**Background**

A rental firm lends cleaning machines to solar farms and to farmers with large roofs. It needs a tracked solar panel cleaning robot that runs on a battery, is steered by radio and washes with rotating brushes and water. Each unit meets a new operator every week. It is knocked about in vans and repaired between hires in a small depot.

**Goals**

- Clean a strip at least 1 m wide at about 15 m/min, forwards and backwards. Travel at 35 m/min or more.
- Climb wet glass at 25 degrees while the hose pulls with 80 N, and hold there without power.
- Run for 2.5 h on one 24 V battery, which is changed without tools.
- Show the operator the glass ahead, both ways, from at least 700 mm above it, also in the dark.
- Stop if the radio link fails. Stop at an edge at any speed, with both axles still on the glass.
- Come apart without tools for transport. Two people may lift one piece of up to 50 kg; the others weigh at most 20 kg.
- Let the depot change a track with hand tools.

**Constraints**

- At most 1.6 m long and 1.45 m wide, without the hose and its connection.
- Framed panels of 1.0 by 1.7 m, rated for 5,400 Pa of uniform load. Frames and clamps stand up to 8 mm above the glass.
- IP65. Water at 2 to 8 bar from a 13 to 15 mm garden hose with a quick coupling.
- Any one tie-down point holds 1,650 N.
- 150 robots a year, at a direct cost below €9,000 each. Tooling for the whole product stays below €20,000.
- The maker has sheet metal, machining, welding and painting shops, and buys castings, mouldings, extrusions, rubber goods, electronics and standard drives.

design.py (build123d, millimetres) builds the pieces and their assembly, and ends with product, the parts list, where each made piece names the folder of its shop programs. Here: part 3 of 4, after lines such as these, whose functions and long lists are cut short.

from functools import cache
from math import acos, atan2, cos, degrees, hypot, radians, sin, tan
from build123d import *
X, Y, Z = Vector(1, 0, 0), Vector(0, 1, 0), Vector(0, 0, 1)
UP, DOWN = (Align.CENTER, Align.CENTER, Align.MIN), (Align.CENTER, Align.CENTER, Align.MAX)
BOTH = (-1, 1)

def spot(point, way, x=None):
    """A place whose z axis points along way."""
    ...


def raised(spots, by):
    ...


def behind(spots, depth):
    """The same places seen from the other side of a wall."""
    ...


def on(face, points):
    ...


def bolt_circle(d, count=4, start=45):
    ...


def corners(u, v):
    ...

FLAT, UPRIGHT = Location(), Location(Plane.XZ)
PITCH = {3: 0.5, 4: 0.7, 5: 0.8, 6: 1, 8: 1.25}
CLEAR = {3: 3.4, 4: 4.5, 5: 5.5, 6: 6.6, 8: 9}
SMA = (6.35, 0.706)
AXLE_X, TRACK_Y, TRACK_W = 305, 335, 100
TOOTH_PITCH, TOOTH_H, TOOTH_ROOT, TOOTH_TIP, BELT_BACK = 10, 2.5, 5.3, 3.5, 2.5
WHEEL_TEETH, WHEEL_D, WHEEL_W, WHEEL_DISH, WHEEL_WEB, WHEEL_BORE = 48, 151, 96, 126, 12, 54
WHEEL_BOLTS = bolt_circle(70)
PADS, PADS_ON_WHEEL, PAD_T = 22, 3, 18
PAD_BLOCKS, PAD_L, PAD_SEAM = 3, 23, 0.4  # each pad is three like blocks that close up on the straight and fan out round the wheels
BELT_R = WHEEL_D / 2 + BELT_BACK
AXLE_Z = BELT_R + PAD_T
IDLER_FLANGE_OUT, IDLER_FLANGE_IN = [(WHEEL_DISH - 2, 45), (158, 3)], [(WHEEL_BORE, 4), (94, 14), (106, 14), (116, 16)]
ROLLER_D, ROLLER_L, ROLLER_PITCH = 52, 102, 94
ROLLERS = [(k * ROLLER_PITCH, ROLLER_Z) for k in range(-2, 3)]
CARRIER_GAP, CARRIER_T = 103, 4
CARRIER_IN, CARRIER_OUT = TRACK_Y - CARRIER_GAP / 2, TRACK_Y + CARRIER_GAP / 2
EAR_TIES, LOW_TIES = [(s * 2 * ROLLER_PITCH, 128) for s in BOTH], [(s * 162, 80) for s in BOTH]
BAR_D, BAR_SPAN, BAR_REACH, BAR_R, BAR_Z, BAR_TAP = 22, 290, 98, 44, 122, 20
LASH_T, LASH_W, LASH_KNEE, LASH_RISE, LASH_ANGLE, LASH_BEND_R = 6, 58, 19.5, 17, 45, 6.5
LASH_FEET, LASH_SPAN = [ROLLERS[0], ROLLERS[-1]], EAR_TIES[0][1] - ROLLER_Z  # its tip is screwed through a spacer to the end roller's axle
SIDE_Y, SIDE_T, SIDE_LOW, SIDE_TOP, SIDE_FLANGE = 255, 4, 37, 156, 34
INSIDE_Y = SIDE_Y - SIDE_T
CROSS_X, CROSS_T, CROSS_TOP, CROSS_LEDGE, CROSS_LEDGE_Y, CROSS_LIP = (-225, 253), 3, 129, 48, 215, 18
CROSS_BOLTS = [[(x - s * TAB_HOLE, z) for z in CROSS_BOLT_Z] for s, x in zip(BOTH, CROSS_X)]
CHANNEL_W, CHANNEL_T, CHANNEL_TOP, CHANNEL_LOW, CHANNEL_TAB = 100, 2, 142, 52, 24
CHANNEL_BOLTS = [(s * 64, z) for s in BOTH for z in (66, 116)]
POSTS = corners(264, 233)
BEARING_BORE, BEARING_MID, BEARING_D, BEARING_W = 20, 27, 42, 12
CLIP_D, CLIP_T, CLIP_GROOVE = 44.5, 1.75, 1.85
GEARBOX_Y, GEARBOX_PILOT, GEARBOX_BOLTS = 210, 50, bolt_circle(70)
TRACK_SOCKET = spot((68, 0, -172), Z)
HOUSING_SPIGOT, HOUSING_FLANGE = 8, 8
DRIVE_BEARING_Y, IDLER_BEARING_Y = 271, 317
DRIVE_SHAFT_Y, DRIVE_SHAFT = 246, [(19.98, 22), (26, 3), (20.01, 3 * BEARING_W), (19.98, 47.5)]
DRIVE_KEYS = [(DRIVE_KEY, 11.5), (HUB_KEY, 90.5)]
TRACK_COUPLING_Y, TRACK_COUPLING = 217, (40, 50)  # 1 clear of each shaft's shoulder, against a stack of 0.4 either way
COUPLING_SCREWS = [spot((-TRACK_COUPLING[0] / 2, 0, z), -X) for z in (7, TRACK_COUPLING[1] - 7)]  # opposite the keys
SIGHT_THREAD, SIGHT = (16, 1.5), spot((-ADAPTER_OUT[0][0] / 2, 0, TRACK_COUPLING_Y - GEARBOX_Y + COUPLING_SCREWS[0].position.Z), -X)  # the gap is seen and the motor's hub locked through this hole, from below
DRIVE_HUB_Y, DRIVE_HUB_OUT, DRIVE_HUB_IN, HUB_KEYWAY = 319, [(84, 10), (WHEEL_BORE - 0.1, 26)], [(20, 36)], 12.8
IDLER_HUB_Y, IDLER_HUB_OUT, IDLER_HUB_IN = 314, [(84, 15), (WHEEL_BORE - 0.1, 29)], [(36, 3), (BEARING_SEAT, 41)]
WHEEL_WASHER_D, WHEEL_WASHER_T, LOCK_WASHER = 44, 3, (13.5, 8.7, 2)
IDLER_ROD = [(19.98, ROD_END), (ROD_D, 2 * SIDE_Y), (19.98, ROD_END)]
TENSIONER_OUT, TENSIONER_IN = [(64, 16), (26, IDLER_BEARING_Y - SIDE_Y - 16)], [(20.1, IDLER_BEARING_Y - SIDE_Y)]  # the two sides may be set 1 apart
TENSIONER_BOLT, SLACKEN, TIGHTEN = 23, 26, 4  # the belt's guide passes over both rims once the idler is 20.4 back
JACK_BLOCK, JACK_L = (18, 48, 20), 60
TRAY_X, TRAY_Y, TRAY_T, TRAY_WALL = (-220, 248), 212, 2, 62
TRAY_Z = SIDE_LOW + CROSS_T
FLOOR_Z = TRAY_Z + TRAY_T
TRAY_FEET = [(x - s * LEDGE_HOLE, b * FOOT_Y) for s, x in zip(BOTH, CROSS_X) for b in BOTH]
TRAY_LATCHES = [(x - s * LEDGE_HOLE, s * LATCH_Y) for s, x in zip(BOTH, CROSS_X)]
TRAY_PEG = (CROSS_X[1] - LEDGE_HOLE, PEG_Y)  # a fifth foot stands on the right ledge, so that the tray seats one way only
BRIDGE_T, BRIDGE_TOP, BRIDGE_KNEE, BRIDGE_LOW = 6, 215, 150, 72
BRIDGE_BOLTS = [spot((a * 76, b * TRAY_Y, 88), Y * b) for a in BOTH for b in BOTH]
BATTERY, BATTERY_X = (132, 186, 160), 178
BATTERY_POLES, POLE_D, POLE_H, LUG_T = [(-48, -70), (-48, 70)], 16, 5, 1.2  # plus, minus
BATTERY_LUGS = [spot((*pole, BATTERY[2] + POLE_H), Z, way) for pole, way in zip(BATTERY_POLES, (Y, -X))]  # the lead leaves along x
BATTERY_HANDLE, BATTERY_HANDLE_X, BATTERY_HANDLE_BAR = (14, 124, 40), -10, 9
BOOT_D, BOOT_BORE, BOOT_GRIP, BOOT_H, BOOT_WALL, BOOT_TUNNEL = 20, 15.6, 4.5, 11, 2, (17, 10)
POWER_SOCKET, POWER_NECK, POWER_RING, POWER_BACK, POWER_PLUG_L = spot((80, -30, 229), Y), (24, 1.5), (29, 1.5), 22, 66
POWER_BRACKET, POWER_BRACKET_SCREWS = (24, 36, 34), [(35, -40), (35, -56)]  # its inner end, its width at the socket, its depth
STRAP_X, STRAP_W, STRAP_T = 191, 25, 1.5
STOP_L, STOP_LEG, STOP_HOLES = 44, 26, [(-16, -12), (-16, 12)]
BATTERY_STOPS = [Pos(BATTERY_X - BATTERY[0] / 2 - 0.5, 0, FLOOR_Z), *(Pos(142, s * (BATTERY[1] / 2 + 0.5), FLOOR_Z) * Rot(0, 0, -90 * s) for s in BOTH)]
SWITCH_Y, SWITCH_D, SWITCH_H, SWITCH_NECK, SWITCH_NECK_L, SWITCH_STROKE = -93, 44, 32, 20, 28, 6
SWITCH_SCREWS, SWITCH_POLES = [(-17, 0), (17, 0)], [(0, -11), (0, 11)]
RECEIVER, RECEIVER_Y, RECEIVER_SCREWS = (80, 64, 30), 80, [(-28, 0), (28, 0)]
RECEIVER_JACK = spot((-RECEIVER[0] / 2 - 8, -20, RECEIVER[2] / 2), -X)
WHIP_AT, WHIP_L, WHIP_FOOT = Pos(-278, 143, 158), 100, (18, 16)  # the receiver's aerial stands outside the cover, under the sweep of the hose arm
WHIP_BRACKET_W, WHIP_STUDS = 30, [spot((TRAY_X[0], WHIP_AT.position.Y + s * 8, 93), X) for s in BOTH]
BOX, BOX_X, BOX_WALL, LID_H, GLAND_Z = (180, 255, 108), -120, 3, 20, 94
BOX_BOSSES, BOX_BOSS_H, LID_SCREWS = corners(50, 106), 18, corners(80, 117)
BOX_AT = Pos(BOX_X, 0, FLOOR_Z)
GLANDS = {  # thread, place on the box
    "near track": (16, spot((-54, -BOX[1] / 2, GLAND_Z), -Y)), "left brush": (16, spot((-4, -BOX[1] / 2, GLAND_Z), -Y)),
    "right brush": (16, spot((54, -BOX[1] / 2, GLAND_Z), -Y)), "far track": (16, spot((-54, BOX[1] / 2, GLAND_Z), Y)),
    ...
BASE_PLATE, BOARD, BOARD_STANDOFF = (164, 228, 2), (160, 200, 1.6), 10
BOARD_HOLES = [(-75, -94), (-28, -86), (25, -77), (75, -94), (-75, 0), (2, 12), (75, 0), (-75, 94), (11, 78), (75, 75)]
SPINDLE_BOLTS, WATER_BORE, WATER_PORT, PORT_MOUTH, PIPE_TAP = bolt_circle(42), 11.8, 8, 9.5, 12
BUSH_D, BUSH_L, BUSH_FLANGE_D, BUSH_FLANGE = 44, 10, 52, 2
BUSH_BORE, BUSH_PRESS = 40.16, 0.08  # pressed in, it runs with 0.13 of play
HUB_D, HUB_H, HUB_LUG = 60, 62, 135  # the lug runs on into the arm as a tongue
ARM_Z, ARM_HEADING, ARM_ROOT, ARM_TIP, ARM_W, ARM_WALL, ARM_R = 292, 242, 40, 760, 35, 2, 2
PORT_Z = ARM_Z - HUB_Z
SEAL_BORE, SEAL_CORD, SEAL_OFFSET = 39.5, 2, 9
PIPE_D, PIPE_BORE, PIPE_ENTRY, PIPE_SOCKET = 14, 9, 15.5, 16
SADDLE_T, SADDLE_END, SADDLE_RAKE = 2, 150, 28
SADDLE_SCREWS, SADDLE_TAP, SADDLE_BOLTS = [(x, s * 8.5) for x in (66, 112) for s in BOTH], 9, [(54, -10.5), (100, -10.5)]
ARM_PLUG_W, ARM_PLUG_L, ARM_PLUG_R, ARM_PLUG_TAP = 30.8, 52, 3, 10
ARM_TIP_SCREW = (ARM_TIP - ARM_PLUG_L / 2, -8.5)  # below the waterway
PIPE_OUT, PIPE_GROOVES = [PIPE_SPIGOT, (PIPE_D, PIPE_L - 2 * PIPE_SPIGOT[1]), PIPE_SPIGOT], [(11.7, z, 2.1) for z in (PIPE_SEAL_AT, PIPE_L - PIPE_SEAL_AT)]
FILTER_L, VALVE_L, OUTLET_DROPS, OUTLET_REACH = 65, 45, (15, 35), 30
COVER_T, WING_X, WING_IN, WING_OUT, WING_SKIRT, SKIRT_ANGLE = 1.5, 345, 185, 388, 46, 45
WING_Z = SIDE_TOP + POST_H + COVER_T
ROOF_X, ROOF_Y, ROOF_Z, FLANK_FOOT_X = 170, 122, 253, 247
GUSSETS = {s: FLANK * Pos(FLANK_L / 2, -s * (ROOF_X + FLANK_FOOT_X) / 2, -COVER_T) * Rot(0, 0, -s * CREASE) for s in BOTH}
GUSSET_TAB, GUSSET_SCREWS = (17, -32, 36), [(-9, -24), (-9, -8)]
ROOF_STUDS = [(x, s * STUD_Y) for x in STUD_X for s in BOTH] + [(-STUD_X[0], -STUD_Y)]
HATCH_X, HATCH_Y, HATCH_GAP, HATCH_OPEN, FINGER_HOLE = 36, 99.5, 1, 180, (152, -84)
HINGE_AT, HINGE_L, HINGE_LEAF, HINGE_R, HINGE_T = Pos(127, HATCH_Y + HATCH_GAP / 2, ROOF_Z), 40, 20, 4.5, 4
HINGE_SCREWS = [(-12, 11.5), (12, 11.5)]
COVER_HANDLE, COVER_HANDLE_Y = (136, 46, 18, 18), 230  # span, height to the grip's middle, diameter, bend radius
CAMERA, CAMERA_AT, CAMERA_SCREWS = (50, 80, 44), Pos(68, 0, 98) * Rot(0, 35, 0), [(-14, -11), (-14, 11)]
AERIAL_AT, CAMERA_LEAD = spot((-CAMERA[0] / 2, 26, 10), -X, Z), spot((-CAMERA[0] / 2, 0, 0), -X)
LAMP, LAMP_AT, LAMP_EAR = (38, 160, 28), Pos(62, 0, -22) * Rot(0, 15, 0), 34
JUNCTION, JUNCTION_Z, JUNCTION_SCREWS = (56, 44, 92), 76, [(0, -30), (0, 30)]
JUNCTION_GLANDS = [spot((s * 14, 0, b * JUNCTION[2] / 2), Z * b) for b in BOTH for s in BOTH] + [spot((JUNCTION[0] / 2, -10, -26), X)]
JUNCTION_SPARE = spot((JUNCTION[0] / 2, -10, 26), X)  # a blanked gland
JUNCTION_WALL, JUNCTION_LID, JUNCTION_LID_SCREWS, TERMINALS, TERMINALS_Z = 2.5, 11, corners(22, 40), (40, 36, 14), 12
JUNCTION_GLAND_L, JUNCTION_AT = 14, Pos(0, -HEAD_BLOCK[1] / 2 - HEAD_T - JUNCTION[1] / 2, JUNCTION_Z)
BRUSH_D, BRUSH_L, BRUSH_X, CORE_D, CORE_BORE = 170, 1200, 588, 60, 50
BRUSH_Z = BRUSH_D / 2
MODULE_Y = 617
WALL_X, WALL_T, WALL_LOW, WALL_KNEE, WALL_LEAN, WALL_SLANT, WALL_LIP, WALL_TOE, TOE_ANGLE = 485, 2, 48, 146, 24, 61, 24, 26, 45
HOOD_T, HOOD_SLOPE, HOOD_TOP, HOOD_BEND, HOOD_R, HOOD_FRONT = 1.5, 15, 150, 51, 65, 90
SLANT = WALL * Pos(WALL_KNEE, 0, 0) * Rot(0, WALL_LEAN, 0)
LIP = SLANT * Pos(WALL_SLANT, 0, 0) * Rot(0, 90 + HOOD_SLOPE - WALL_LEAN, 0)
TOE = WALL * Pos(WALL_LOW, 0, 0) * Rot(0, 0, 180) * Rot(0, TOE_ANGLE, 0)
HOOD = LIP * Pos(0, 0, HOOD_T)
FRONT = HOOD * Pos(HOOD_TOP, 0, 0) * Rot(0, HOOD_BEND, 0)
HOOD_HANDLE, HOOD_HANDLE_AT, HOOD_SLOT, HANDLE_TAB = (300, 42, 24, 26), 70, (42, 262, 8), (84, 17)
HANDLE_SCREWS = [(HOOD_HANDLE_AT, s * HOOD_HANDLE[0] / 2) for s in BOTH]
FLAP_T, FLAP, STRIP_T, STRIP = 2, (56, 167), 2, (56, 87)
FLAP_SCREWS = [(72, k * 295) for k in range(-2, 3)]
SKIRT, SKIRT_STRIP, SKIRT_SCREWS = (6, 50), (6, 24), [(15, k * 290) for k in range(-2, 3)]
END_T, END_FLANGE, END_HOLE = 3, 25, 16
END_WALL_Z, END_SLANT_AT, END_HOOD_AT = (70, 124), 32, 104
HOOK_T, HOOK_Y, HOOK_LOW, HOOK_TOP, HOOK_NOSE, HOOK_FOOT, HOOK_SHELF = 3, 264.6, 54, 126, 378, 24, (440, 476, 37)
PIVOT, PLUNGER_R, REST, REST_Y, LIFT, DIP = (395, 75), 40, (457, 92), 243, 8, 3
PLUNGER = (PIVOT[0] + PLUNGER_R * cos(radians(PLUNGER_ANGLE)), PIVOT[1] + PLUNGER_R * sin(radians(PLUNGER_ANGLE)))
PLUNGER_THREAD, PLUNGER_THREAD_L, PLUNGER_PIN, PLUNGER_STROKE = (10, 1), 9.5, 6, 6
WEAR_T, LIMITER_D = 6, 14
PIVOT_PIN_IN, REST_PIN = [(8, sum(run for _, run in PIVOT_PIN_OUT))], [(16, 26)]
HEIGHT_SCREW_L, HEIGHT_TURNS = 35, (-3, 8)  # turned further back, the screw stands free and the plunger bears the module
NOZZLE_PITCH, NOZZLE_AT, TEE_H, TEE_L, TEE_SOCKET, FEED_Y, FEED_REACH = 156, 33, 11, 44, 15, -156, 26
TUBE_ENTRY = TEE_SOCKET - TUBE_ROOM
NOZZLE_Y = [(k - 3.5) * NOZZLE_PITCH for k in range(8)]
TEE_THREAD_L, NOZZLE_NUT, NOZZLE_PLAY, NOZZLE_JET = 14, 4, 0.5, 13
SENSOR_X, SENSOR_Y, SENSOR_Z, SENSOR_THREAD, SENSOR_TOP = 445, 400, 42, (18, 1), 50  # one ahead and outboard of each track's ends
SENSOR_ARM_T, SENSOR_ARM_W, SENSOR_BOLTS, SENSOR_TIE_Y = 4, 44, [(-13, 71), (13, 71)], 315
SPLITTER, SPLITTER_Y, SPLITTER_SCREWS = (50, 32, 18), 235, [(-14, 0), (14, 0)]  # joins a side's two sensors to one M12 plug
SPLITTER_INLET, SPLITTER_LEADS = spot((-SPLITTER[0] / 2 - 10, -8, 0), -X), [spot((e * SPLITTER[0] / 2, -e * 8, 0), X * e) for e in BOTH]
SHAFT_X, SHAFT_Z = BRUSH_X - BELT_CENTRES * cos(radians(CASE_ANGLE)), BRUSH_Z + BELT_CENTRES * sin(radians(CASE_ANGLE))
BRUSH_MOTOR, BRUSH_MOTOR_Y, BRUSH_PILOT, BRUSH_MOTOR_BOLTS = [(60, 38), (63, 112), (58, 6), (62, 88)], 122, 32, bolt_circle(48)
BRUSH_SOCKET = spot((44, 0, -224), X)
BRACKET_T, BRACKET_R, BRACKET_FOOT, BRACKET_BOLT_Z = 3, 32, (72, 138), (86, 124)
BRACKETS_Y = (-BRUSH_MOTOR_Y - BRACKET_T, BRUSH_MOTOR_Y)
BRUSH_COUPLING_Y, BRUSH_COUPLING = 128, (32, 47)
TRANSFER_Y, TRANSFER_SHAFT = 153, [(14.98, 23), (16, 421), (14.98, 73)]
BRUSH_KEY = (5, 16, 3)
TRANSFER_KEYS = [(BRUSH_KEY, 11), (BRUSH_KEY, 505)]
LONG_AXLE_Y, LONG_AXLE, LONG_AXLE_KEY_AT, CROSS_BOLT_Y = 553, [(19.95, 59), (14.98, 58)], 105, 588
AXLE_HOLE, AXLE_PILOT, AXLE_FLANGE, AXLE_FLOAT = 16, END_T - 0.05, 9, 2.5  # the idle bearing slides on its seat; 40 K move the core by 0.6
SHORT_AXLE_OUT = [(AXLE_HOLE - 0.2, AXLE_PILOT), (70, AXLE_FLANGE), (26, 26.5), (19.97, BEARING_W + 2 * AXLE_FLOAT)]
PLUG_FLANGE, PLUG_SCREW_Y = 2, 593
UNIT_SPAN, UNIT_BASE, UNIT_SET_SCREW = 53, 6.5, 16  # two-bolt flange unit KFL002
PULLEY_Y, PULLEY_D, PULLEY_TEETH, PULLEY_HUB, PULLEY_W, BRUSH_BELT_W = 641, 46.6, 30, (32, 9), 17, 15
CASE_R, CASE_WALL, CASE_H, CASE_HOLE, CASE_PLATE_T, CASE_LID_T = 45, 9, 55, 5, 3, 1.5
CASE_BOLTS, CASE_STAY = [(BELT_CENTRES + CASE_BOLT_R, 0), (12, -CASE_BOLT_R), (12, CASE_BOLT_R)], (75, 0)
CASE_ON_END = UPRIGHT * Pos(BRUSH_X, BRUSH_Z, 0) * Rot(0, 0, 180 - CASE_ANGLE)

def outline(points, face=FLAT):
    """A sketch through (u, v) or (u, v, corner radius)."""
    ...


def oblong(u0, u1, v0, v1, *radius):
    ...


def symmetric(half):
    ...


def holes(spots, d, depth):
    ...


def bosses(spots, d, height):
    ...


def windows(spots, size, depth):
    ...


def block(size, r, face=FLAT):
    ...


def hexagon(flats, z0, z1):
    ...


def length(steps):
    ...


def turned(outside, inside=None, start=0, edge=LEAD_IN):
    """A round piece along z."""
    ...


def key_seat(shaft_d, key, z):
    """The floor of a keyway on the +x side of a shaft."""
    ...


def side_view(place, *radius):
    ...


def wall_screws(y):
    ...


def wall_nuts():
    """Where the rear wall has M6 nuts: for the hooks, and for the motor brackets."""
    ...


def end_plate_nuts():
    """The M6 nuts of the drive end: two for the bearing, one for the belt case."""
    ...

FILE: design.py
def make_supply_hose():
    with BuildPart() as hose:  # only its first stretch
        with BuildLine(Plane.XZ):
            lead = Line((0, 0), (30, 0))
            JernArc(lead @ 1, lead % 1, 900, -14)
        with BuildSketch(Plane.YZ):
            Circle(19 / 2)
            Circle(13 / 2, mode=Mode.SUBTRACT)
        sweep()
    return hose.part


def make_swivel_bush():
    with BuildPart() as bush:
        turned([(BUSH_D + BUSH_PRESS, BUSH_L), (BUSH_FLANGE_D, BUSH_FLANGE)], start=-BUSH_L, edge=0)
        Hole(BUSH_BORE / 2)
    return bush.part


def make_o_ring(bore, cord):
    with BuildPart() as seal:
        Torus((bore + cord) / 2, cord / 2)
    return seal.part


# Bought electrical units

def make_battery():
    w, d, h = BATTERY
    with BuildPart() as battery:
        block((w, d, h - 4), 6)
        block((w - 36, d - 16, h), 4, Pos(12, 0, 0))
        bosses(on(Pos(0, 0, h - 4), BATTERY_POLES), POLE_D, 4 + POLE_H)
        holes(BATTERY_LUGS, 6, 12)
        (wide, span, high), face = BATTERY_HANDLE, spot((BATTERY_HANDLE_X, 0, h), X, Y)
        for bar, mode in ((0, Mode.ADD), (BATTERY_HANDLE_BAR, Mode.SUBTRACT)):
            extrude(outline(symmetric([(span / 2 - bar, 0), (span / 2 - bar, high - bar, 18 - bar)]), face), amount=wide / 2, both=True, mode=mode)
    return battery.part


def make_terminal_boot():
    (reach, wide), rim = BOOT_TUNNEL, Pos(0, 0, -BOOT_GRIP)
    with BuildPart() as boot:
        bosses([rim], BOOT_D, BOOT_GRIP + BOOT_H)
        extrude(outline(oblong(0, reach, -wide / 2 - BOOT_WALL, wide / 2 + BOOT_WALL), rim), amount=BOOT_GRIP + BOOT_H, dir=Z)
        fillet(boot.edges().group_by(Axis.Z)[-1], 1.5)
        holes([Pos(0, 0, BOOT_H - BOOT_WALL)], BOOT_BORE, BOOT_GRIP + BOOT_H)
        extrude(outline(oblong(0, reach, -wide / 2, wide / 2), rim), amount=BOOT_GRIP + BOOT_H - BOOT_WALL, dir=Z, mode=Mode.SUBTRACT)
    return boot.part


def make_battery_socket():
    with BuildPart() as inlet:
        turned([(20, POWER_BACK - 10), (POWER_NECK[0], 10), (32, 3), (POWER_RING[0], 12)], start=-POWER_BACK)
    return inlet.part


def make_battery_plug():
    with BuildPart() as plug:
        turned([(36, 19), (28, 28), (23, POWER_PLUG_L - 51)], start=4, edge=1)
        holes(on(Pos(0, 0, 23), bolt_circle(39, 10)), 5, 19)
        holes([Rot(180, 0, 0)], POWER_RING[0], 15)
    return plug.part


def make_battery_strap():
    half, face = BATTERY[1] / 2, spot((0, 0, 0), X, Y)
    with BuildPart() as strap:
        extrude(outline(oblong(-half - STRAP_T, half + STRAP_T, -TRAY_T - STRAP_T, BATTERY[2] + STRAP_T, STRAP_T), face), amount=STRAP_W / 2, both=True)
        extrude(outline(oblong(-half, half, -TRAY_T, BATTERY[2]), face), amount=STRAP_W / 2, both=True, mode=Mode.SUBTRACT)
        block((STRAP_W + 6, 40, 9), 3, Pos(0, 0, BATTERY[2]))
    return strap.part


def box_shell(height, floor):
    w, d, _ = BOX
    block((w, d, height), 8)
    windows([Pos(0, 0, height)], (w - 2 * BOX_WALL, d - 2 * BOX_WALL, 5), height - floor)
    bosses(on(FLAT, LID_SCREWS), 17, height)


def make_switching_box():
    with BuildPart() as box:
        box_shell(BOX[2], BOX_WALL)
        bosses(on(FLAT, BOX_BOSSES), 13, BOX_BOSS_H)
        holes(on(Pos(0, 0, BOX_BOSS_H), BOX_BOSSES) + behind(on(FLAT, BOX_BOSSES), 0), 5, 8)
        holes(on(Pos(0, 0, BOX[2]), LID_SCREWS), 4, 14)
        for d, place in GLANDS.values():
            holes([place], d + 0.2, BOX_WALL)
    return box.part


def make_box_lid():
    with BuildPart() as lid:
        box_shell(LID_H, BOX_WALL)
        holes(on(Pos(0, 0, LID_H), LID_SCREWS), CLEAR[4], LID_H)
        holes(behind(on(FLAT, LID_SCREWS), 0), 9, 5)
    return lid.part


def make_main_switch():
    with BuildPart() as switch:
        block((SWITCH_D, SWITCH_D - 4, -SWITCH_H), 8)
        bosses([FLAT], SWITCH_NECK, SWITCH_NECK_L)
        bosses(behind(on(FLAT, SWITCH_POLES), SWITCH_H), POLE_D, POLE_H)
        holes([Pos(0, 0, SWITCH_NECK_L)], 10, SWITCH_NECK_L + SWITCH_STROKE + 1)
        holes(on(FLAT, SWITCH_SCREWS), 4, 9)
        holes(behind(on(FLAT, SWITCH_POLES), SWITCH_H + POLE_H), 6, 12)
    return switch.part


def make_switch_button():
    with BuildPart() as button:
        turned([(9.95, SWITCH_NECK_L + SWITCH_STROKE), (SWITCH_NECK, 6)])
    return button.part


def make_radio_receiver():
    with BuildPart() as receiver:
        block(RECEIVER, 6)
        bosses([spot((-RECEIVER[0] / 2, 0, RECEIVER[2] / 2), -X)], 15, 16)
        bosses(raised([RECEIVER_JACK], -8), SMA[0], 8)
        holes(behind(on(FLAT, RECEIVER_SCREWS), 0), 4, 9)
    return receiver.part


def make_receiver_aerial():
    with BuildPart() as aerial:
        turned([(8, 9), WHIP_FOOT], start=-9)
        Cone(4.5, 2.5, WHIP_L, align=UP)
    return aerial.part


def make_sensor_splitter():
    with BuildPart() as splitter:
        block(SPLITTER, 4, Pos(0, 0, -SPLITTER[2] / 2))
        bosses(raised([SPLITTER_INLET], -12), 12, 12)
        holes(on(Pos(0, 0, SPLITTER[2] / 2), SPLITTER_SCREWS), CLEAR[4], SPLITTER[2])
    return splitter.part


def make_edge_sensor():
    with BuildPart() as sensor:
        turned([(SENSOR_THREAD[0], 10), (17, SENSOR_TOP - 8), (9, 8)], start=-10)
        hexagon(24, 0, 4)
    return sensor.part


def junction_shell(floor, depth):
    w, _, h = JUNCTION
    block((w, h, depth), 6, floor)
    windows(raised([floor], depth), (w - 2 * JUNCTION_WALL, h - 2 * JUNCTION_WALL, 4), depth - JUNCTION_WALL)
    bosses(on(floor, JUNCTION_LID_SCREWS), 9, depth)


def make_junction_box():
    depth = JUNCTION[1]
    floor = spot((0, depth / 2, 0), -Y)
    with BuildPart() as box:
        junction_shell(floor, depth)
        for d, reach in ((17, 4), (13, JUNCTION_GLAND_L)):
            bosses([*JUNCTION_GLANDS, JUNCTION_SPARE], d, reach)
        for inlets, d in ((JUNCTION_GLANDS[:4], 4.3), (JUNCTION_GLANDS[4:], 6)):
            holes(raised(inlets, JUNCTION_GLAND_L), d, JUNCTION_GLAND_L + JUNCTION_WALL)
        bosses(on(floor, JUNCTION_SCREWS), 10, 10)
        holes(behind(on(floor, JUNCTION_SCREWS), 0), 4, 8)
        holes(raised(on(floor, JUNCTION_LID_SCREWS), depth), 3, 10)
        block(TERMINALS, 1, Pos(0, (depth - TERMINALS[1]) / 2 - 1, TERMINALS_Z))  # terminal block
    return box.part


def make_junction_lid():
    with BuildPart() as lid:
        junction_shell(FLAT, JUNCTION_LID)
        holes(behind(on(FLAT, JUNCTION_LID_SCREWS), 0), CLEAR[3], JUNCTION_LID)
        holes(behind(on(FLAT, JUNCTION_LID_SCREWS), 0), 6.5, 3)
    return lid.part


def make_camera():
    w, d, h = CAMERA
    with BuildPart() as camera:
        block((d, h, w), 5, spot((-w / 2, 0, 0), X))
        bosses([spot((w / 2, 0, 0), X)], 28, 8)
        holes([spot((w / 2 + 8, 0, 0), X)], 20, 3)
        holes([spot((x, s * d / 2, z), Y * s) for s in BOTH for x, z in CAMERA_SCREWS], 4, 8)
        holes([AERIAL_AT], SMA[0], 7)
    return camera.part


def make_aerial(lean):
    with BuildPart() as aerial:
        turned([(SMA[0], 6), (10, 14)], start=-6)
        with Locations(Pos(0, 0, 16) * Rot(90, 0, 0)):
            Cylinder(6.5, 11)
        with Locations(Pos(0, 0, 16) * Rot(0, lean, 0)):
            Cone(4.5, 2.5, 82, align=UP)
    return aerial.part


def make_light_bar():
    w, d, h = LAMP
    with BuildPart() as lamp:
        block((w, h, d), 6, spot((0, -d / 2, 0), Y))
        windows([spot((w / 2, 0, 0), X)], (d - 14, h - 9, 3), 5)
        holes([spot((0, s * d / 2, 0), Y * s) for s in BOTH], 5, 10)
    return lamp.part


def make_light_bar_lens():
    w, d, h = LAMP
    with BuildPart() as lens:
        block((d - 14, h - 9, -5), 3)
        with GridLocations(23.5, 0, 6, 1):
            Cone(3, 8.5, 4, align=DOWN, mode=Mode.SUBTRACT)
    return lens.part


# Where each copy goes, in the order in which it is fitted
# Screws in tapped metal and in clinch nuts get threadlocker, and water threads get sealant; neither is listed as a join

PLACES, BODIES, JOINS, JOINTS, STOPS, COUPLES, DRIVES, SCREWS, GLAND_COPIES, SOCKETS = {}, {"frame": []}, [], [], [], [], [], {}, {}, {}
SIDES, ENDS = {-1: "near", 1: "far"}, {-1: "left", 1: "right"}


class Bench:
    """A group that is built aside, step by step. Places are given in its own frame; a copy comes in along its z axis unless told otherwise."""

    def __init__(self, name, frame=FLAT, body="frame"):
        self.name, self.frame, self.body, self.steps = name, frame, body, []

    def aside(self, name, body=None):
        return Bench(f"{self.name} {name}", self.frame, body or self.body)

    def way(self, vector):
        return (self.frame * Pos(vector)).position - self.frame.position

    def enter(self, piece, place, body=None):
        PLACES.setdefault(piece, []).append(self.frame * place)
        BODIES.setdefault(body or self.body, []).append(copy := f"{piece}-{len(PLACES[piece])}")
        return copy

    def step(self, copies, way, travel, **more):
        self.steps.append({"put": copies, "from": self.way(way), "travel": travel, **more})

    def put(self, piece, place, way=None, travel=60, body=None, **more):
        copy = self.enter(piece, place, body)
        self.step([copy], Plane(place).z_dir if way is None else way, travel, **more)
        return copy

    def several(self, piece, spots, travel, body=None):
        """Copies that come in from the same side share a step."""
        copies = [self.enter(piece, s, body) for s in spots]
        ways = [tuple(round(v, 6) + 0.0 for v in Plane(s).z_dir) for s in spots]
        for way in dict.fromkeys(ways):
            self.step([c for c, w in zip(copies, ways) if w == way], Vector(way), travel)
        return copies

    def unit(self, parts, place, way=None, travel=60):
        """A bought unit: (piece, body) for its fixed and its moving part."""
        copies = [self.enter(piece, place, body) for piece, body in parts]
        self.step(copies, Plane(place).z_dir if way is None else way, travel)
        return copies

    def take(self, group, way, travel):
        self.steps.append({"group": group.name, "steps": group.steps})
        self.step(["@" + group.name], way, travel)

    def screws(self, kind, d, run, spots, room=2, body=None):
        SCREWS[piece := f"{kind} screw M{d}x{run}"] = (kind, d, run)
        return self.several(piece, spots, run + room, body)

    def nuts(self, d, spots, path=None):
        copies = self.several(f"Lock nut M{d}", spots, 2 * d + 2)
        if path:
            self.steps[-1] = {"put": copies, "path": path}
        return copies

    def with_nuts(self, piece, place, nuts, way, travel=80):
        """Presses self-clinching nuts {thread: places} into a sheet, then fits it."""
        press = self.aside(f"{piece.lower()} {len(PLACES.get(piece, [])) + 1}")
        copy = press.put(piece, place)
        for d, spots in nuts.items():
            join("press", copy, *press.several(f"Clinch nut M{d}", spots, 6))
        self.take(press, way, travel)
        return copy

    def joint(self, name, place, on_body=None, kind="hinge", **more):
        at = self.frame * place
        JOINTS.append({"name": name, "type": kind, "on": on_body or self.body, "moves": name, "at": at.position, "axis": Plane(at).z_dir, **more})
        return name


def join(how, first, *others):
    JOINS.extend([other, first, how] for other in others)


def across(s, y, points, x=None):
    """Places (x, z) on side s, y from the middle, that look outward."""
    return [spot((u, s * y, v), Y * s, x) for u, v in points]


def bearing_pair(bench, seat, axis, y, outer_body, inner_body, way):
    """Two bearings and their spacer, pushed into a seat from one end, and the circlip behind them."""
    rings, mouth = [], Plane(axis).z_dir * way
    for k in range(3)[::way]:
        place = axis * Pos(0, 0, y + k * BEARING_W)
        if k == 1:
            bench.put("Bearing spacer", place, mouth, 70, inner_body)
        else:
            rings.append(bench.unit([("Bearing outer ring", outer_body), ("Bearing inner ring", inner_body)], place, mouth, 70))
    outer, inner = zip(*rings)
    join("press", seat, *outer)
    join("snap", seat, bench.put("Circlip", axis * Pos(0, 0, y + 3 * BEARING_W if way > 0 else y - CLIP_T), mouth, 40, outer_body))
    return inner


def fit_frame(shop):
    def side_plate(s):
        posts = [Pos(x, y, SIDE_TOP) for x, y in POSTS if y * s > 0]
        shop.with_nuts(f"Side plate {SIDES[s]}", Pos(0, s * SIDE_Y, 0), {6: behind(posts, SIDE_T)}, Y * s)

    def tab_nuts(points, t):
        return behind([p for s in BOTH for p in across(s, INSIDE_Y, points)], t)

    channel_bolts = [(x - AXLE_X, z) for x, z in CHANNEL_BOLTS]
    side_plate(-1)
    shop.with_nuts("Motor channel", Pos(-AXLE_X, 0, 0), {6: tab_nuts(channel_bolts, CHANNEL_T)}, Y)
    for e, x, bolts, latch in zip(BOTH, CROSS_X, CROSS_BOLTS, TRAY_LATCHES):
        shop.with_nuts("Cross member", Pos(x, 0, 0) * Rot(0, 0, 90 - 90 * e), {6: tab_nuts(bolts, CROSS_T) + behind([Pos(*latch, TRAY_Z)], CROSS_T)}, Y)
    for s in BOTH:
        if s > 0:
            side_plate(s)
        shop.screws("Button", 6, 12, across(s, SIDE_Y, channel_bolts + CROSS_BOLTS[0]))
        shop.put("Jack block", *across(s, SIDE_Y, [(CROSS_BOLTS[1][0][0], AXLE_Z)]))
        shop.screws("Cap", 6, 35, across(s, SIDE_Y + JACK_BLOCK[2], CROSS_BOLTS[1]))
        seat = Pos(0, s * SPLITTER_Y, SIDE_TOP)
        shop.put("Sensor splitter", seat * spot((0, 0, SPLITTER[2] / 2), Z * s), Z)
        shop.screws("Cap", 4, 30, raised(on(seat, SPLITTER_SCREWS), SPLITTER[2]))
        shop.nuts(4, behind(on(seat, SPLITTER_SCREWS), SIDE_T), [-Z * 12, -Y * s * 40, Z * 60])
    peg = Pos(*TRAY_PEG, TRAY_Z)
    shop.put("Tray foot", peg)
    shop.screws("Button", 5, 12, behind([peg], CROSS_T))

def fit_horn(shop, e, s):
    pivot, plunger, rest = ([(e * x, z)] for x, z in (PIVOT, PLUNGER, REST))
    bolts, shelf = across(s, SIDE_Y, [(e * SENSOR_X + x, z) for x, z in SENSOR_BOLTS]), Pos(e * SENSOR_X, s * SENSOR_Y, SENSOR_Z)
    shop.put("Sensor bracket", Pos(e * SENSOR_X, s * INSIDE_Y, 0) * Rot(0, 0, 90 - 90 * s), -Z)
    shop.screws("Button", 6, 16, bolts)
    shop.nuts(6, behind(bolts, SIDE_T + SENSOR_ARM_T))
    shop.put("Edge sensor", shelf)
    shop.put("Sensor nut", *behind([shelf], SENSOR_ARM_T), travel=20)
    seat, = across(s, INSIDE_Y, plunger)
    pin = shop.joint(f"{ENDS[e]} {SIDES[s]} lock", seat, kind="slide", range=[-PLUNGER_STROKE, 0])
    JOINTS[-1]["holds_by"] = shop.unit([("Plunger body", None), ("Plunger pin", pin)], seat, -Y * s, 30)
    shop.put("Plunger nut", *across(s, SIDE_Y, plunger))
    pad = shop.aside(f"{ENDS[e]} {SIDES[s]} wear plate")
    plate = pad.put("Wear plate", spot((0, s * (SIDE_Y + WEAR_T / 2) - e * WEAR_T / 2, 0), -Y * e, X * e))
    join("press", plate, pad.put("Compression limiter", *across(s, SIDE_Y, pivot)))
    shop.take(pad, Y * s, 60)
    shop.put("Pivot pin", *across(s, SIDE_Y + WEAR_T, pivot))
    shop.screws("Button", 8, 20, behind(across(s, INSIDE_Y, pivot), 0), 70)
    shop.put("Rest pin", *behind(across(s, INSIDE_Y, rest), 0))
    shop.screws("Button", 8, 16, across(s, SIDE_Y, rest))


def wheel_screws(bench, face, run, body=None):
    bench.several("Large washer M5", on(face, WHEEL_BOLTS), 50, body)
    bench.screws("Cap", 5, run, raised(on(face, WHEEL_BOLTS), 1.2), body=body)


def fit_track_drive(shop, s):
    axis, = across(s, 0, [(-AXLE_X, AXLE_Z)], Z)
    at = lambda y: axis * Pos(0, 0, y)
    track = shop.joint(f"{SIDES[s]} track", spot((-AXLE_X, s * TRACK_Y, AXLE_Z), Y))
    motor = shop.aside(f"{SIDES[s]} motor")
    parts = motor.unit([("Track gearmotor", None), ("Track motor shaft", track)], at(GEARBOX_Y))
    SOCKETS[parts[0]] = (at(GEARBOX_Y) * TRACK_SOCKET, shop.body)
    motor.put("Motor adapter", at(GEARBOX_Y))
    shop.take(motor, -Z, 150)
    DRIVES.append({"joint": track, "by": parts, "rated": 20.7, "peak": 50, "speed": 500, "brake": True})  # 0.64 N m at 3000 rpm, 36:1, 90%: 40 m/min

    housing, shaft = shop.aside(f"{SIDES[s]} housed bearing"), shop.aside(f"{SIDES[s]} shaft", track)
    seat = housing.put("Bearing housing", at(SIDE_Y - HOUSING_SPIGOT))
    inner = bearing_pair(housing, seat, axis, DRIVE_BEARING_Y, None, track, -1)
    keys = [at(DRIVE_SHAFT_Y) * key_seat(BEARING_BORE, *key) for key in DRIVE_KEYS]
    join("press", shaft.put("Drive shaft", at(DRIVE_SHAFT_Y)), *inner)
    shaft.put("Drive key", keys[0])
    shaft.put("Track coupling", at(TRACK_COUPLING_Y), -Y * s)
    shaft.put("Set screw M6x10", at(TRACK_COUPLING_Y) * COUPLING_SCREWS[1], travel=15)
    housing.take(shaft, -Y * s, 110)
    housing.put("Bearing spacer", at(DRIVE_HUB_Y - BEARING_W), body=track)
    housing.put("Hub key", keys[1], body=track)
    shop.take(housing, Y * s, 70)
    shop.screws("Cap", 6, 60, on(at(SIDE_Y + HOUSING_FLANGE), GEARBOX_BOLTS))
    shop.put("Set screw M6x10", at(TRACK_COUPLING_Y) * COUPLING_SCREWS[0], travel=40, body=track)
    shop.put("Blanking plug", at(GEARBOX_Y) * SIGHT, travel=15)

    hub = shop.aside(f"{SIDES[s]} drive wheel", track)
    hub.put("Drive hub", at(DRIVE_HUB_Y))
    wheel = hub.put("Drive wheel", at(TRACK_Y - WHEEL_W / 2), travel=110)
    wheel_screws(hub, at(TRACK_Y + WHEEL_WEB / 2), 20)
    shop.take(hub, Y * s, 80)
    face = DRIVE_HUB_Y + length(DRIVE_HUB_OUT)
    shop.put("Wheel washer", at(face), body=track)
    shop.put("Lock washer M8", at(face + WHEEL_WASHER_T), body=track)
    shop.screws("Button", 8, 16, [at(face + WHEEL_WASHER_T + LOCK_WASHER[2])], body=track)
    return wheel


def fit_idler(shop, s):
    axis, = across(s, 0, [(AXLE_X, AXLE_Z)], Z)
    at = lambda y: axis * Pos(0, 0, y)
    idler = shop.joint(f"{SIDES[s]} idler", spot((AXLE_X, s * TRACK_Y, AXLE_Z), Y))
    shop.put("Tensioner", at(SIDE_Y), travel=110)
    clamps = behind(on(at(INSIDE_Y), [(b * TENSIONER_BOLT, 0) for b in BOTH]), 0)
    shop.several("Washer M6", clamps, 90)
    shop.screws("Cap", 6, 20, raised(clamps, 1.6), 90)
    jack_y = s * (SIDE_Y + JACK_BLOCK[2] / 2)
    shop.put("Jack screw", spot((AXLE_X - TENSIONER_OUT[0][0] / 2 - JACK_L, jack_y, AXLE_Z), -X, Z), travel=JACK_L + 2)  # turned by a ball-end key, from under the upper run
    hub = shop.aside(f"{SIDES[s]} idler wheel", idler)
    bearing_pair(hub, hub.put("Idler hub", at(IDLER_HUB_Y)), axis, IDLER_BEARING_Y, idler, "frame", 1)
    shop.take(hub, Y * s, 80)
    shop.put("Large washer M8", at(IDLER_BEARING_Y + 3 * BEARING_W))
    shop.screws("Button", 8, 16, [at(IDLER_BEARING_Y + 3 * BEARING_W + 2)])
    return shop.put("Idler wheel", at(TRACK_Y - WHEEL_W / 2), travel=110, body=idler)


def fit_track(shop, s):
    wheel, idler = fit_track_drive(shop, s), fit_idler(shop, s)
    plate = lambda y: Pos(0, s * (y + CARRIER_T / 2) - CARRIER_T / 2, 0) * UPRIGHT
    carrier, ties = shop.aside(f"{SIDES[s]} roller carrier"), EAR_TIES + LOW_TIES
    carrier.put("Inner roller plate", plate(CARRIER_IN - CARRIER_T))
    carrier.several("Roller axle", across(s, CARRIER_IN, ROLLERS), 20)
    carrier.put("Carrying bar", *across(s, CARRIER_IN, [(0, BAR_Z)]), travel=120)
    carrier.screws("Button", 8, 16, behind(across(s, CARRIER_IN, ROLLERS), CARRIER_T))
    carrier.screws("Button", 8, 20, behind(across(s, CARRIER_IN, symmetric([(BAR_SPAN / 2, BAR_Z)])), CARRIER_T))
    shop.several("Carrier spacer", across(s, SIDE_Y, ties), 20)
    shop.take(carrier, Y * s, 130)
    shop.several("Tie bar", across(s, CARRIER_IN, ties), 110)
    shop.screws("Button", 8, 50, behind(across(s, INSIDE_Y, ties), 0), 50)
    driven = {f"{SIDES[s]} idler": idler}
    for k, (x, z) in enumerate(ROLLERS, 1):
        place = spot((x, s * TRACK_Y - ROLLER_L / 2, z), Y)
        roller = shop.joint(f"{SIDES[s]} roller {k}", place)
        driven[roller] = shop.put("Road roller", place, Y * s, 110, roller)

    loop = Pos(0, s * TRACK_Y, AXLE_Z) * UPRIGHT
    belt = shop.put("Track belt", loop, Y * s, 120, in_place="wound")
    pitch, flat = (4 * AXLE_X + WHEEL_TEETH * TOOTH_PITCH) / PADS, PADS // 2 - PADS_ON_WHEEL
    blocks, fan = [k - (PAD_BLOCKS - 1) / 2 for k in range(PAD_BLOCKS)], 2 * degrees(atan2((PAD_L + PAD_SEAM) / 2, BELT_R))
    places = [Pos((k - (flat - 1) / 2) * pitch + b * (PAD_L + PAD_SEAM), BELT_R, 0) for k in range(flat) for b in blocks]
    turns = [(k - (PADS_ON_WHEEL - 1) / 2) * 360 * pitch / WHEEL_TEETH / TOOTH_PITCH + b * fan - 90 for k in range(PADS_ON_WHEEL) for b in blocks]
    places += [Pos(AXLE_X, 0, 0) * Rot(0, 0, turn) * Pos(0, BELT_R, 0) for turn in turns]
    pads = [shop.enter("Grip pad", loop * Rot(0, 0, half) * place) for half in (0, 180) for place in places]
    shop.step(pads, Y * s, 120)
    join("glue", belt, *pads)
    web, = across(s, TRACK_Y + WHEEL_WEB / 2, [(AXLE_X, AXLE_Z)], Z)
    shop.put("Idler flange", web, body=f"{SIDES[s]} idler")
    wheel_screws(shop, web * Pos(0, 0, IDLER_FLANGE_IN[0][1]), 25, f"{SIDES[s]} idler")
    COUPLES.extend({"follows": joint, "drive": f"{SIDES[s]} track", "between": [copy, wheel], "belt": belt} for joint, copy in driven.items())

    shop.put("Outer roller plate", plate(CARRIER_OUT), Y * s)
    face = CARRIER_OUT + CARRIER_T
    shop.screws("Button", 8, 20, across(s, face, LOW_TIES))
    shop.several("Lashing spacer", across(s, face, LASH_FEET), 20)
    shop.several("Lashing bracket", across(s, face + LASH_T, EAR_TIES, -Z), 20)
    for points, y, run in ((ROLLERS[1:-1], face, 16), (EAR_TIES, face + LASH_T, 25), (LASH_FEET, face + LASH_RISE + LASH_T, 40)):
        shop.several("Washer M8", across(s, y, points), 20)
        shop.screws("Cap", 8, run, across(s, y + 1.6, points))


def chassis():
    shop = Bench("chassis")
    fit_frame(shop)
    for e, s in corners(1, 1):
        fit_horn(shop, e, s)
    shop.put("Idler rod", spot((AXLE_X, -length(IDLER_ROD) / 2, AXLE_Z), Y), travel=length(IDLER_ROD))
    for s in BOTH:
        fit_track(shop, s)
    shop.several("Cover post", on(Pos(0, 0, SIDE_TOP), POSTS), 20)
    return shop


def switching_box():
    box, deck = Bench("switching box", BOX_AT), Pos(0, 0, BOX_BOSS_H)
    plate = box.aside("plate")
    join("press", plate.put("Base plate", deck), *[plate.put("Board standoff", s, -Z, 15) for s in on(deck, BOARD_HOLES)])
    box.put("Switching box", FLAT)
    box.take(plate, Z, 110)
    box.screws("Button", 5, 8, on(deck * Pos(0, 0, BASE_PLATE[2]), BOX_BOSSES))
    box.put("Control board", deck * Pos(0, 0, BOARD_STANDOFF), travel=100)
    box.screws("Cap", 3, 8, on(deck * Pos(0, 0, BOARD_STANDOFF + BOARD[2]), BOARD_HOLES))
    for name, (d, place) in GLANDS.items():
        GLAND_COPIES[name] = box.put(f"Gland M{d}", place, travel=15)
        box.put(f"Gland nut M{d}", *behind([place], BOX_WALL), travel=10)
    return box


def bridge():
    top = Bench("bridge", Pos(0, 0, BRIDGE_TOP))
    top.with_nuts("Bridge", FLAT, {6: [Pos(0, 0, -BRIDGE_TOP) * s for s in behind(BRIDGE_BOLTS, TRAY_T + BRIDGE_T)]}, Z)
    top.put("Swivel spindle", FLAT)
    top.screws("Button", 6, 16, behind(on(FLAT, SPINDLE_BOLTS), BRIDGE_T))
    for piece, z in (("Water filter", 0), ("Water valve", -FILTER_L), ("Twin outlet", -FILTER_L - VALVE_L)):
        top.put(piece, Pos(0, 0, z), -Z, 20)
    seat = Pos(0, SWITCH_Y, -BRIDGE_T)
    button = top.joint("main switch", seat, kind="slide", range=[-SWITCH_STROKE, 0])
    JOINTS[-1]["holds_by"] = top.unit([("Main switch", None), ("Switch button", button)], seat, -Z, 50)
    top.screws("Button", 4, 12, on(Pos(0, SWITCH_Y, 0), SWITCH_SCREWS))
    top.screws("Button", 6, 10, behind(on(seat, SWITCH_POLES), SWITCH_H + POLE_H + LUG_T))
    top.put("Radio receiver", Pos(0, RECEIVER_Y, 0))
    top.screws("Button", 4, 12, behind(on(Pos(0, RECEIVER_Y, 0), RECEIVER_SCREWS), BRIDGE_T))
    down = Pos(0, 0, -BRIDGE_TOP)
    top.put("Socket bracket", down, X)
    top.screws("Button", 4, 14, on(FLAT, POWER_BRACKET_SCREWS))
    top.nuts(4, behind(on(FLAT, POWER_BRACKET_SCREWS), BRIDGE_T + TRAY_T))
    top.put("Battery socket", down * POWER_SOCKET, travel=30)
    top.put("Socket nut", *behind([down * POWER_SOCKET], TRAY_T), travel=30)
    return top


def centre_module():
    shop, floor = Bench("centre module"), Pos(0, 0, FLOOR_Z)
    stop_holes = [s for stop in BATTERY_STOPS for s in on(stop, STOP_HOLES)]
    tray = shop.with_nuts("Tray", Pos(0, 0, TRAY_Z), {5: behind(stop_holes, TRAY_T)}, Z)
    join("press", tray, *[shop.put("Tray stud", s, -X, 15) for s in WHIP_STUDS])
    shop.put("Aerial bracket", FLAT, X, 15)
    shop.nuts(4, raised(WHIP_STUDS, 2 * TRAY_T), [X * 10, Z * 80])
    shop.put("Receiver aerial", WHIP_AT, travel=15)
    shop.put("Jam nut M8", *behind([WHIP_AT], TRAY_T), travel=15)
    shop.several("Tray foot", behind(on(floor, TRAY_FEET), TRAY_T), 10)
    shop.screws("Button", 5, 12, on(floor, TRAY_FEET))
    shop.several("Battery stop", BATTERY_STOPS, 70)
    shop.screws("Button", 5, 8, raised(stop_holes, TRAY_T))
    shop.take(switching_box(), Z, 80)
    shop.screws("Button", 5, 8, behind(on(BOX_AT, BOX_BOSSES), TRAY_T))
    return shop


def close_centre_module(shop):
    lid = BOX_AT * Pos(0, 0, BOX[2] + LID_H)
    shop.put("Box lid", lid * Rot(180, 0, 0), Z)
    shop.screws("Cap", 4, 25, on(lid * Pos(0, 0, -5), LID_SCREWS))
    shop.take(bridge(), Z, 170)
    shop.screws("Button", 6, 12, BRIDGE_BOLTS)
    studs = behind(on(Pos(0, SWITCH_Y, BRIDGE_TOP - BRIDGE_T), SWITCH_POLES), SWITCH_H + POLE_H)
    join("press", "Main switch-1", *shop.several("Terminal boot", studs, 16))
    battery, lugs = shop.put("Battery", Pos(BATTERY_X, 0, FLOOR_Z), travel=190), [Pos(BATTERY_X, 0, FLOOR_Z) * s for s in BATTERY_LUGS]
    join("tie", shop.put("Battery strap", Pos(STRAP_X, 0, FLOOR_Z), in_place="threaded"), battery, "Tray-1")
    shop.put("Battery plug", POWER_SOCKET, travel=20)
    shop.screws("Button", 6, 10, raised(lugs, LUG_T))
    join("press", battery, *shop.several("Terminal boot", lugs, 16))
    return shop


def spray_line(shop, e):
    line, holders = shop.aside("spray line"), on(SLANT, [(NOZZLE_AT, y) for y in NOZZLE_Y])
    last, y0 = line.put("Nozzle elbow", holders[0]), NOZZLE_Y[0]
    for y in sorted(NOZZLE_Y[1:] + [e * FEED_Y]):
        seat = SLANT * Pos(NOZZLE_AT, y, 0)
        start = SLANT * spot((NOZZLE_AT, y0 + TEE_L / 2 - TUBE_ENTRY, TEE_H), Y)
        pipe = line.put("Spray tube" if y - y0 == NOZZLE_PITCH else "Feed tube", start, travel=20)
        if y == e * FEED_Y:
            fitting = line.put("Feed tee", spot((seat * Pos(0, 0, TEE_H)).position, -X, Z), Y, 20)
        elif y == NOZZLE_Y[-1]:
            fitting = line.put("Nozzle elbow", seat * Rot(0, 0, 180), Y, 20)
        else:
            fitting = line.put("Nozzle tee", seat, Y, 20)
        join("press", pipe, last, fitting)  # held by the toothed collet of each push-in fitting
        last, y0 = fitting, y
    shop.take(line, Plane(SLANT).z_dir, 20)
    shop.several("Nozzle nut", behind(holders, WALL_T), 14)
    shop.several("Nozzle", behind(holders, WALL_T + NOZZLE_NUT + NOZZLE_PLAY), 12)  # aimed before the sealant sets


def end_plate(shop, s, drive):
    y = s * MODULE_Y
    nuts = {5: behind(wall_screws(y - s * END_HOLE), WALL_T + END_T) + behind(on(LIP, [(END_HOOD_AT, y - s * END_HOLE)]), END_T)}
    if drive:
        for d, spots in ((6, end_plate_nuts()), (4, on(CASE_ON_END, CASE_BOLTS[1:]))):
            nuts[d] = behind(across(s, MODULE_Y, map(side_view, spots)), END_T)
    shop.with_nuts("End plate left" if s > 0 else "End plate right", Pos(0, y, 0), nuts, Y * s)


def end_plate_screws(shop, s):
    y = s * (MODULE_Y - END_HOLE)
    shop.screws("Button", 5, 8, wall_screws(y) + on(HOOD, [(END_HOOD_AT, y)]))


def fit_brush(shop, e, body):
    """The brush goes in from the idle end, and that end's plate follows with the short axle."""
    drive, idle = (across(s, 0, [(BRUSH_X, BRUSH_Z)], Z)[0] for s in (e, -e))
    inward = lambda axis, y: behind([axis * Pos(0, 0, y)], 0)[0]
    roller = shop.aside("roller", body)
    roller.put("Yellow brush" if e > 0 else "Green brush", drive)
    roller.put("Drive plug", inward(drive, BRUSH_L / 2 + PLUG_FLANGE), Y * e)
    roller.put("Long axle", drive * Pos(0, 0, LONG_AXLE_Y))
    bolt = [drive * spot((CORE_D / 2, 0, CROSS_BOLT_Y), X)]
    roller.screws("Button", 8, 70, bolt)
    roller.nuts(8, behind(bolt, CORE_D))
    shop.take(roller, -Y * e, 1320)

    end, seat_y = shop.aside("idle end"), MODULE_Y - END_T - length(SHORT_AXLE_OUT[1:3]) - AXLE_FLOAT
    end_plate(end, -e, False)
    end.put("Short axle", inward(idle, MODULE_Y - END_T + AXLE_PILOT))
    end.screws("Button", 8, 12, on(idle * Pos(0, 0, MODULE_Y), bolt_circle(UNIT_SPAN, 2, 0)))
    plug = end.put("Idle plug", inward(idle, BRUSH_L / 2 + PLUG_FLANGE), body=body)
    outer, _ = end.unit([("Bearing outer ring", body), ("Bearing inner ring", None)], inward(idle, seat_y))
    join("press", plug, outer)
    join("snap", plug, end.put("Circlip", inward(idle, seat_y - BEARING_W), travel=40, body=body))
    end.put("Large washer M8", idle * Pos(0, 0, MODULE_Y))
    end.screws("Button", 8, 70, [idle * Pos(0, 0, MODULE_Y + 2)])
    end.put("Large washer M8", inward(idle, seat_y - BEARING_W - AXLE_FLOAT))
    end.nuts(8, [inward(idle, seat_y - BEARING_W - AXLE_FLOAT - 2)])
    shop.take(end, -Y * e, 90)
    end_plate_screws(shop, -e)
    shop.screws("Button", 4, 14, [idle * spot((-CORE_D / 2, 0, PLUG_SCREW_Y), -X)], body=body)


def fit_brush_drive(shop, e, shaft_body, brush_body):
    upper, lower = across(e, 0, [(SHAFT_X, SHAFT_Z)], -X)[0], across(e, 0, [(BRUSH_X, BRUSH_Z)], Z)[0]
    case = lambda y, t: Pos(0, e * (y + t / 2) + t / 2, 0) * CASE_ON_END
    outside = lambda y, points: across(e, y, map(side_view, on(CASE_ON_END, points)))
    face, floor = upper * Pos(0, 0, BRUSH_MOTOR_Y), MODULE_Y + CASE_PLATE_T

    motor = shop.aside("motor")
    parts = motor.unit([("Brush gearmotor", None), ("Brush motor shaft", shaft_body)], face)
    DRIVES.append({"joint": shaft_body, "by": parts, "rated": 4.4, "peak": 11, "speed": 2100})  # 0.54 N m at 3150 rpm, 9:1, 90%
    for s, y in zip(BOTH, BRACKETS_Y):
        motor.put("Motor bracket", Pos(0, y, 0), Y * s)
    motor.screws("Cap", 5, 12, on(face * Pos(0, 0, BRACKET_T), BRUSH_MOTOR_BOLTS) + behind(on(face, BRUSH_MOTOR_BOLTS[::2]), length(BRUSH_MOTOR) + BRACKET_T))
    shop.take(motor, -X, 60)
    shop.screws("Button", 6, 10, raised(wall_nuts()[1], BRACKET_T))

    shaft = shop.aside("transfer shaft", shaft_body)
    keys = [upper * Pos(0, 0, TRANSFER_Y) * key_seat(15, *key) for key in TRANSFER_KEYS]
    shaft.put("Transfer shaft", upper * Pos(0, 0, TRANSFER_Y))
    shaft.put("Brush key", keys[0])
    shaft.put("Brush coupling", upper * Pos(0, 0, BRUSH_COUPLING_Y), -Y * e)
    shop.take(shaft, Y * e, 520)

    def flange_unit(place, body):
        unit = shop.aside(f"{body} bearing", body)
        unit.unit([("Flange unit", shop.body), ("Flange unit ring", body)], place)
        unit.put("Set screw M4x4", place * spot((7.49 + 4, 0, UNIT_SET_SCREW), X), travel=8)
        shop.take(unit, Y * e, 90)
        return on(place * Pos(0, 0, UNIT_BASE), bolt_circle(UNIT_SPAN, 2, 0))

    bolts = flange_unit(spot((SHAFT_X, e * MODULE_Y, SHAFT_Z), -Y * e, Plane(CASE_ON_END).y_dir), shaft_body)
    shop.put("Case plate", case(MODULE_Y, CASE_PLATE_T), Y * e)
    shop.screws("Button", 6, 12, outside(floor, [CASE_STAY]))
    shop.screws("Cap", 6, 20, behind(bolts, UNIT_BASE + CASE_PLATE_T))
    shop.nuts(6, bolts)
    shop.screws("Cap", 6, 20, flange_unit(lower * Pos(0, 0, floor), brush_body))
    pulleys = []
    for axis, key, body in ((lower, lower * key_seat(15, BRUSH_KEY, LONG_AXLE_Y + LONG_AXLE_KEY_AT), brush_body), (upper, keys[1], shaft_body)):
        shop.put("Brush key", key, travel=20, body=body)
        pulleys.append(shop.put("Pulley", axis * Pos(0, 0, PULLEY_Y), body=body))
        shop.put("Set screw M5x8", axis * spot((0, 7.49 + 8, PULLEY_Y + PULLEY_HUB[1] / 2), Y), travel=15, body=body)
    belt = shop.put("Brush belt", case(PULLEY_Y + PULLEY_HUB[1] + 2, BRUSH_BELT_W), Y * e, in_place="wound")  # an endless belt that goes on with its pulleys
    COUPLES.append({"follows": brush_body, "drive": shaft_body, "between": pulleys, "belt": belt})
    shop.put("Belt case", case(floor, CASE_H), Y * e, 70)
    shop.put("Case lid", case(floor + CASE_H, CASE_LID_T), Y * e)
    shop.screws("Cap", 4, 65, outside(floor + CASE_H + CASE_LID_T, CASE_BOLTS))
    shop.nuts(4, behind(outside(MODULE_Y, CASE_BOLTS[:1]), 0))
    SOCKETS[parts[0]] = (shop.frame * face * BRUSH_SOCKET, shop.body)


def brush_module(e):
    """The left module is the right one turned round, with its drive at the other end."""
    lift = f"{ENDS[e]} brush height"
    shop = Bench(f"{ENDS[e]} brush module", Rot(0, 0, 90 - 90 * e), lift)
    shop.joint(lift, spot((PIVOT[0], 0, PIVOT[1]), -Y), "frame", range=[0, LIFT])  # it also dips by DIP, where the bristles bend on the glass
    shaft_body = shop.joint(f"{ENDS[e]} brush drive", spot((SHAFT_X, 0, SHAFT_Z), Y * e))
    brush_body = shop.joint(f"{ENDS[e]} brush", spot((BRUSH_X, 0, BRUSH_Z), Y * e))

    shop.with_nuts("Rear wall", FLAT, {6: behind(sum(wall_nuts(), []), WALL_T), 5: behind(on(TOE, SKIRT_SCREWS), WALL_T)}, Z)
    for s in BOTH:
        hook = shop.with_nuts("Hook left" if s > 0 else "Hook right", Pos(0, s * HOOK_Y, 0), {6: behind([Pos(REST[0], s * REST_Y, HOOK_TOP)], HOOK_T)}, -X)  # this nut is of the hardened kind for stainless sheet
        seat = Pos(REST[0], s * REST_Y, REST[1] + REST_PIN[0][0] / 2 + HEIGHT_SCREW_L)
        screw = shop.joint(f"{ENDS[e]} {SIDES[e * s]} height screw", *behind([seat], 0), kind="screw", pitch=PITCH[6], range=[360 * n for n in HEIGHT_TURNS], after={lift: LIFT})
        knob, horn = shop.put("Height screw", seat, body=screw), corners(1, 1).index((e, e * s)) + 1
        STOPS.append({"joint": lift, "at": 0, "between": [knob, f"Rest pin-{horn}"]})
        STOPS.append({"joint": lift, "at": LIFT, "between": [hook, f"Plunger pin-{horn}"]})
    shop.screws("Button", 6, 10, raised(wall_nuts()[0], HOOK_T))
    spray_line(shop, e)

    shop.with_nuts("Hood", FLAT, {5: behind(on(FRONT, FLAP_SCREWS), HOOD_T)}, Z)
    shop.put("Hood handle", HOOD * Pos(HOOD_HANDLE_AT, 0, 0) * Rot(0, 0, 90))
    shop.screws("Button", 6, 16, behind(on(LIP, HANDLE_SCREWS), WALL_T))
    for rubber, strip, face, points in (("Splash flap", "Clamp strip", FRONT, FLAP_SCREWS), ("Rear skirt", "Skirt strip", TOE, SKIRT_SCREWS)):
        shop.put(rubber, face)
        shop.put(strip, face * Pos(0, 0, FLAP_T))
        shop.screws("Button", 5, 8, on(face * Pos(0, 0, FLAP_T + STRIP_T), points))
    end_plate(shop, e, True)
    end_plate_screws(shop, e)
    fit_brush(shop, e, brush_body)
    fit_brush_drive(shop, e, shaft_body, brush_body)
    return shop

def cover():
    shop, top = Bench("cover"), Pos(0, 0, ROOF_Z)
    join("press", shop.put("Roof", top), *[shop.put("Roof stud", s, Z, 15) for s in behind(on(top, ROOF_STUDS), 0)])
    for s in BOTH:
        wing = Bench(f"{SIDES[s]} track cover", Rot(0, 0, 90 + 90 * s))
        wing.put("Track cover", FLAT)
        wing.put("Cover handle", Pos(0, -COVER_HANDLE_Y, WING_Z))
        wing.screws("Button", 6, 12, behind(on(Pos(0, 0, WING_Z), symmetric([(COVER_HANDLE[0] / 2, -COVER_HANDLE_Y)])), COVER_T))
        for e, place in GUSSETS.items():
            bolts = on(place, [(u, e * v) for u, v in GUSSET_SCREWS])
            wing.put(f"Gusset {ENDS[e]}", place, -Z)
            wing.screws("Button", 4, 10, raised(bolts, COVER_T))
            wing.nuts(4, behind(bolts, COVER_T))
        shop.take(wing, -Z, 100)
    shop.nuts(4, behind(on(top, ROOF_STUDS), 2 * COVER_T))

    hatch = Bench("hatch", body=shop.joint("battery hatch", HINGE_AT * spot((0, 0, HINGE_R), -X), range=[0, HATCH_OPEN]))
    hatch.put("Battery hatch", top)
    JOINTS[-1]["holds_by"] = leaves = [shop.enter("Hinge fixed leaf", HINGE_AT), hatch.enter("Hinge moving leaf", HINGE_AT * Rot(0, 0, 180))]
    hatch.step(leaves, Z, 20)
    bolts = on(HINGE_AT * Rot(0, 0, 180), HINGE_SCREWS)
    hatch.screws("Countersunk", 4, 12, raised(bolts, HINGE_T))
    hatch.nuts(4, behind(bolts, COVER_T))
    shop.take(hatch, Z, 90)
    shop.screws("Countersunk", 4, 12, raised(on(HINGE_AT, HINGE_SCREWS), HINGE_T))
    shop.nuts(4, behind(on(HINGE_AT, HINGE_SCREWS), 2 * COVER_T))
    STOPS.append({"joint": "battery hatch", "at": 0, "between": ["Battery hatch-1", "Track cover-1"]})
    return shop


def hose_arm():
    arm = Bench("hose arm", Pos(0, 0, ARM_Z) * Rot(0, 0, ARM_HEADING), "hose arm")
    arm.joint("hose arm", FLAT, "frame")
    along = lambda x: spot((x, 0, 0), X)
    hub = arm.put("Swivel hub", Pos(0, 0, -PORT_Z))
    for s, z in zip(BOTH, (-PORT_Z, HUB_H - PORT_Z)):
        arm.put("Swivel seal", Pos(0, 0, s * SEAL_OFFSET), Z * s)
        join("press", hub, arm.put("Swivel bush", spot((0, 0, z), Z * s)))
    pipe, root = arm.aside("pipe"), HUB_LUG - PIPE_ENTRY
    pipe.put("Arm pipe", along(root))
    for s, (_, middle, _) in zip(BOTH, PIPE_GROOVES):
        pipe.put("Pipe seal", along(root + middle), X * s, 15)
    arm.take(pipe, X, 60)
    arm.put("Arm plug", along(ARM_TIP - ARM_PLUG_L))
    arm.put("Hose arm", FLAT, X, ARM_TIP)
    for s in BOTH:
        arm.screws("Button", 5, 10, across(s, ARM_W / 2, [ARM_TIP_SCREW]))
    arm.put("Arm saddle", FLAT)
    arm.screws("Button", 5, 12, on(Pos(0, 0, ARM_W / 2 + SADDLE_T), SADDLE_SCREWS))
    arm.screws("Button", 5, 50, across(1, ARM_W / 2 + SADDLE_T, SADDLE_BOLTS))
    arm.nuts(5, across(-1, ARM_W / 2 + SADDLE_T, SADDLE_BOLTS))
    nipple, coupling = arm.put("Hose nipple", along(ARM_TIP)), arm.put("Hose coupling", along(ARM_TIP + 15))
    join("press", coupling, nipple, arm.put("Supply hose", Pos(ARM_TIP + 58, 0, 0), X))  # the coupling latches on the nipple, and its nut clamps the hose
    return arm
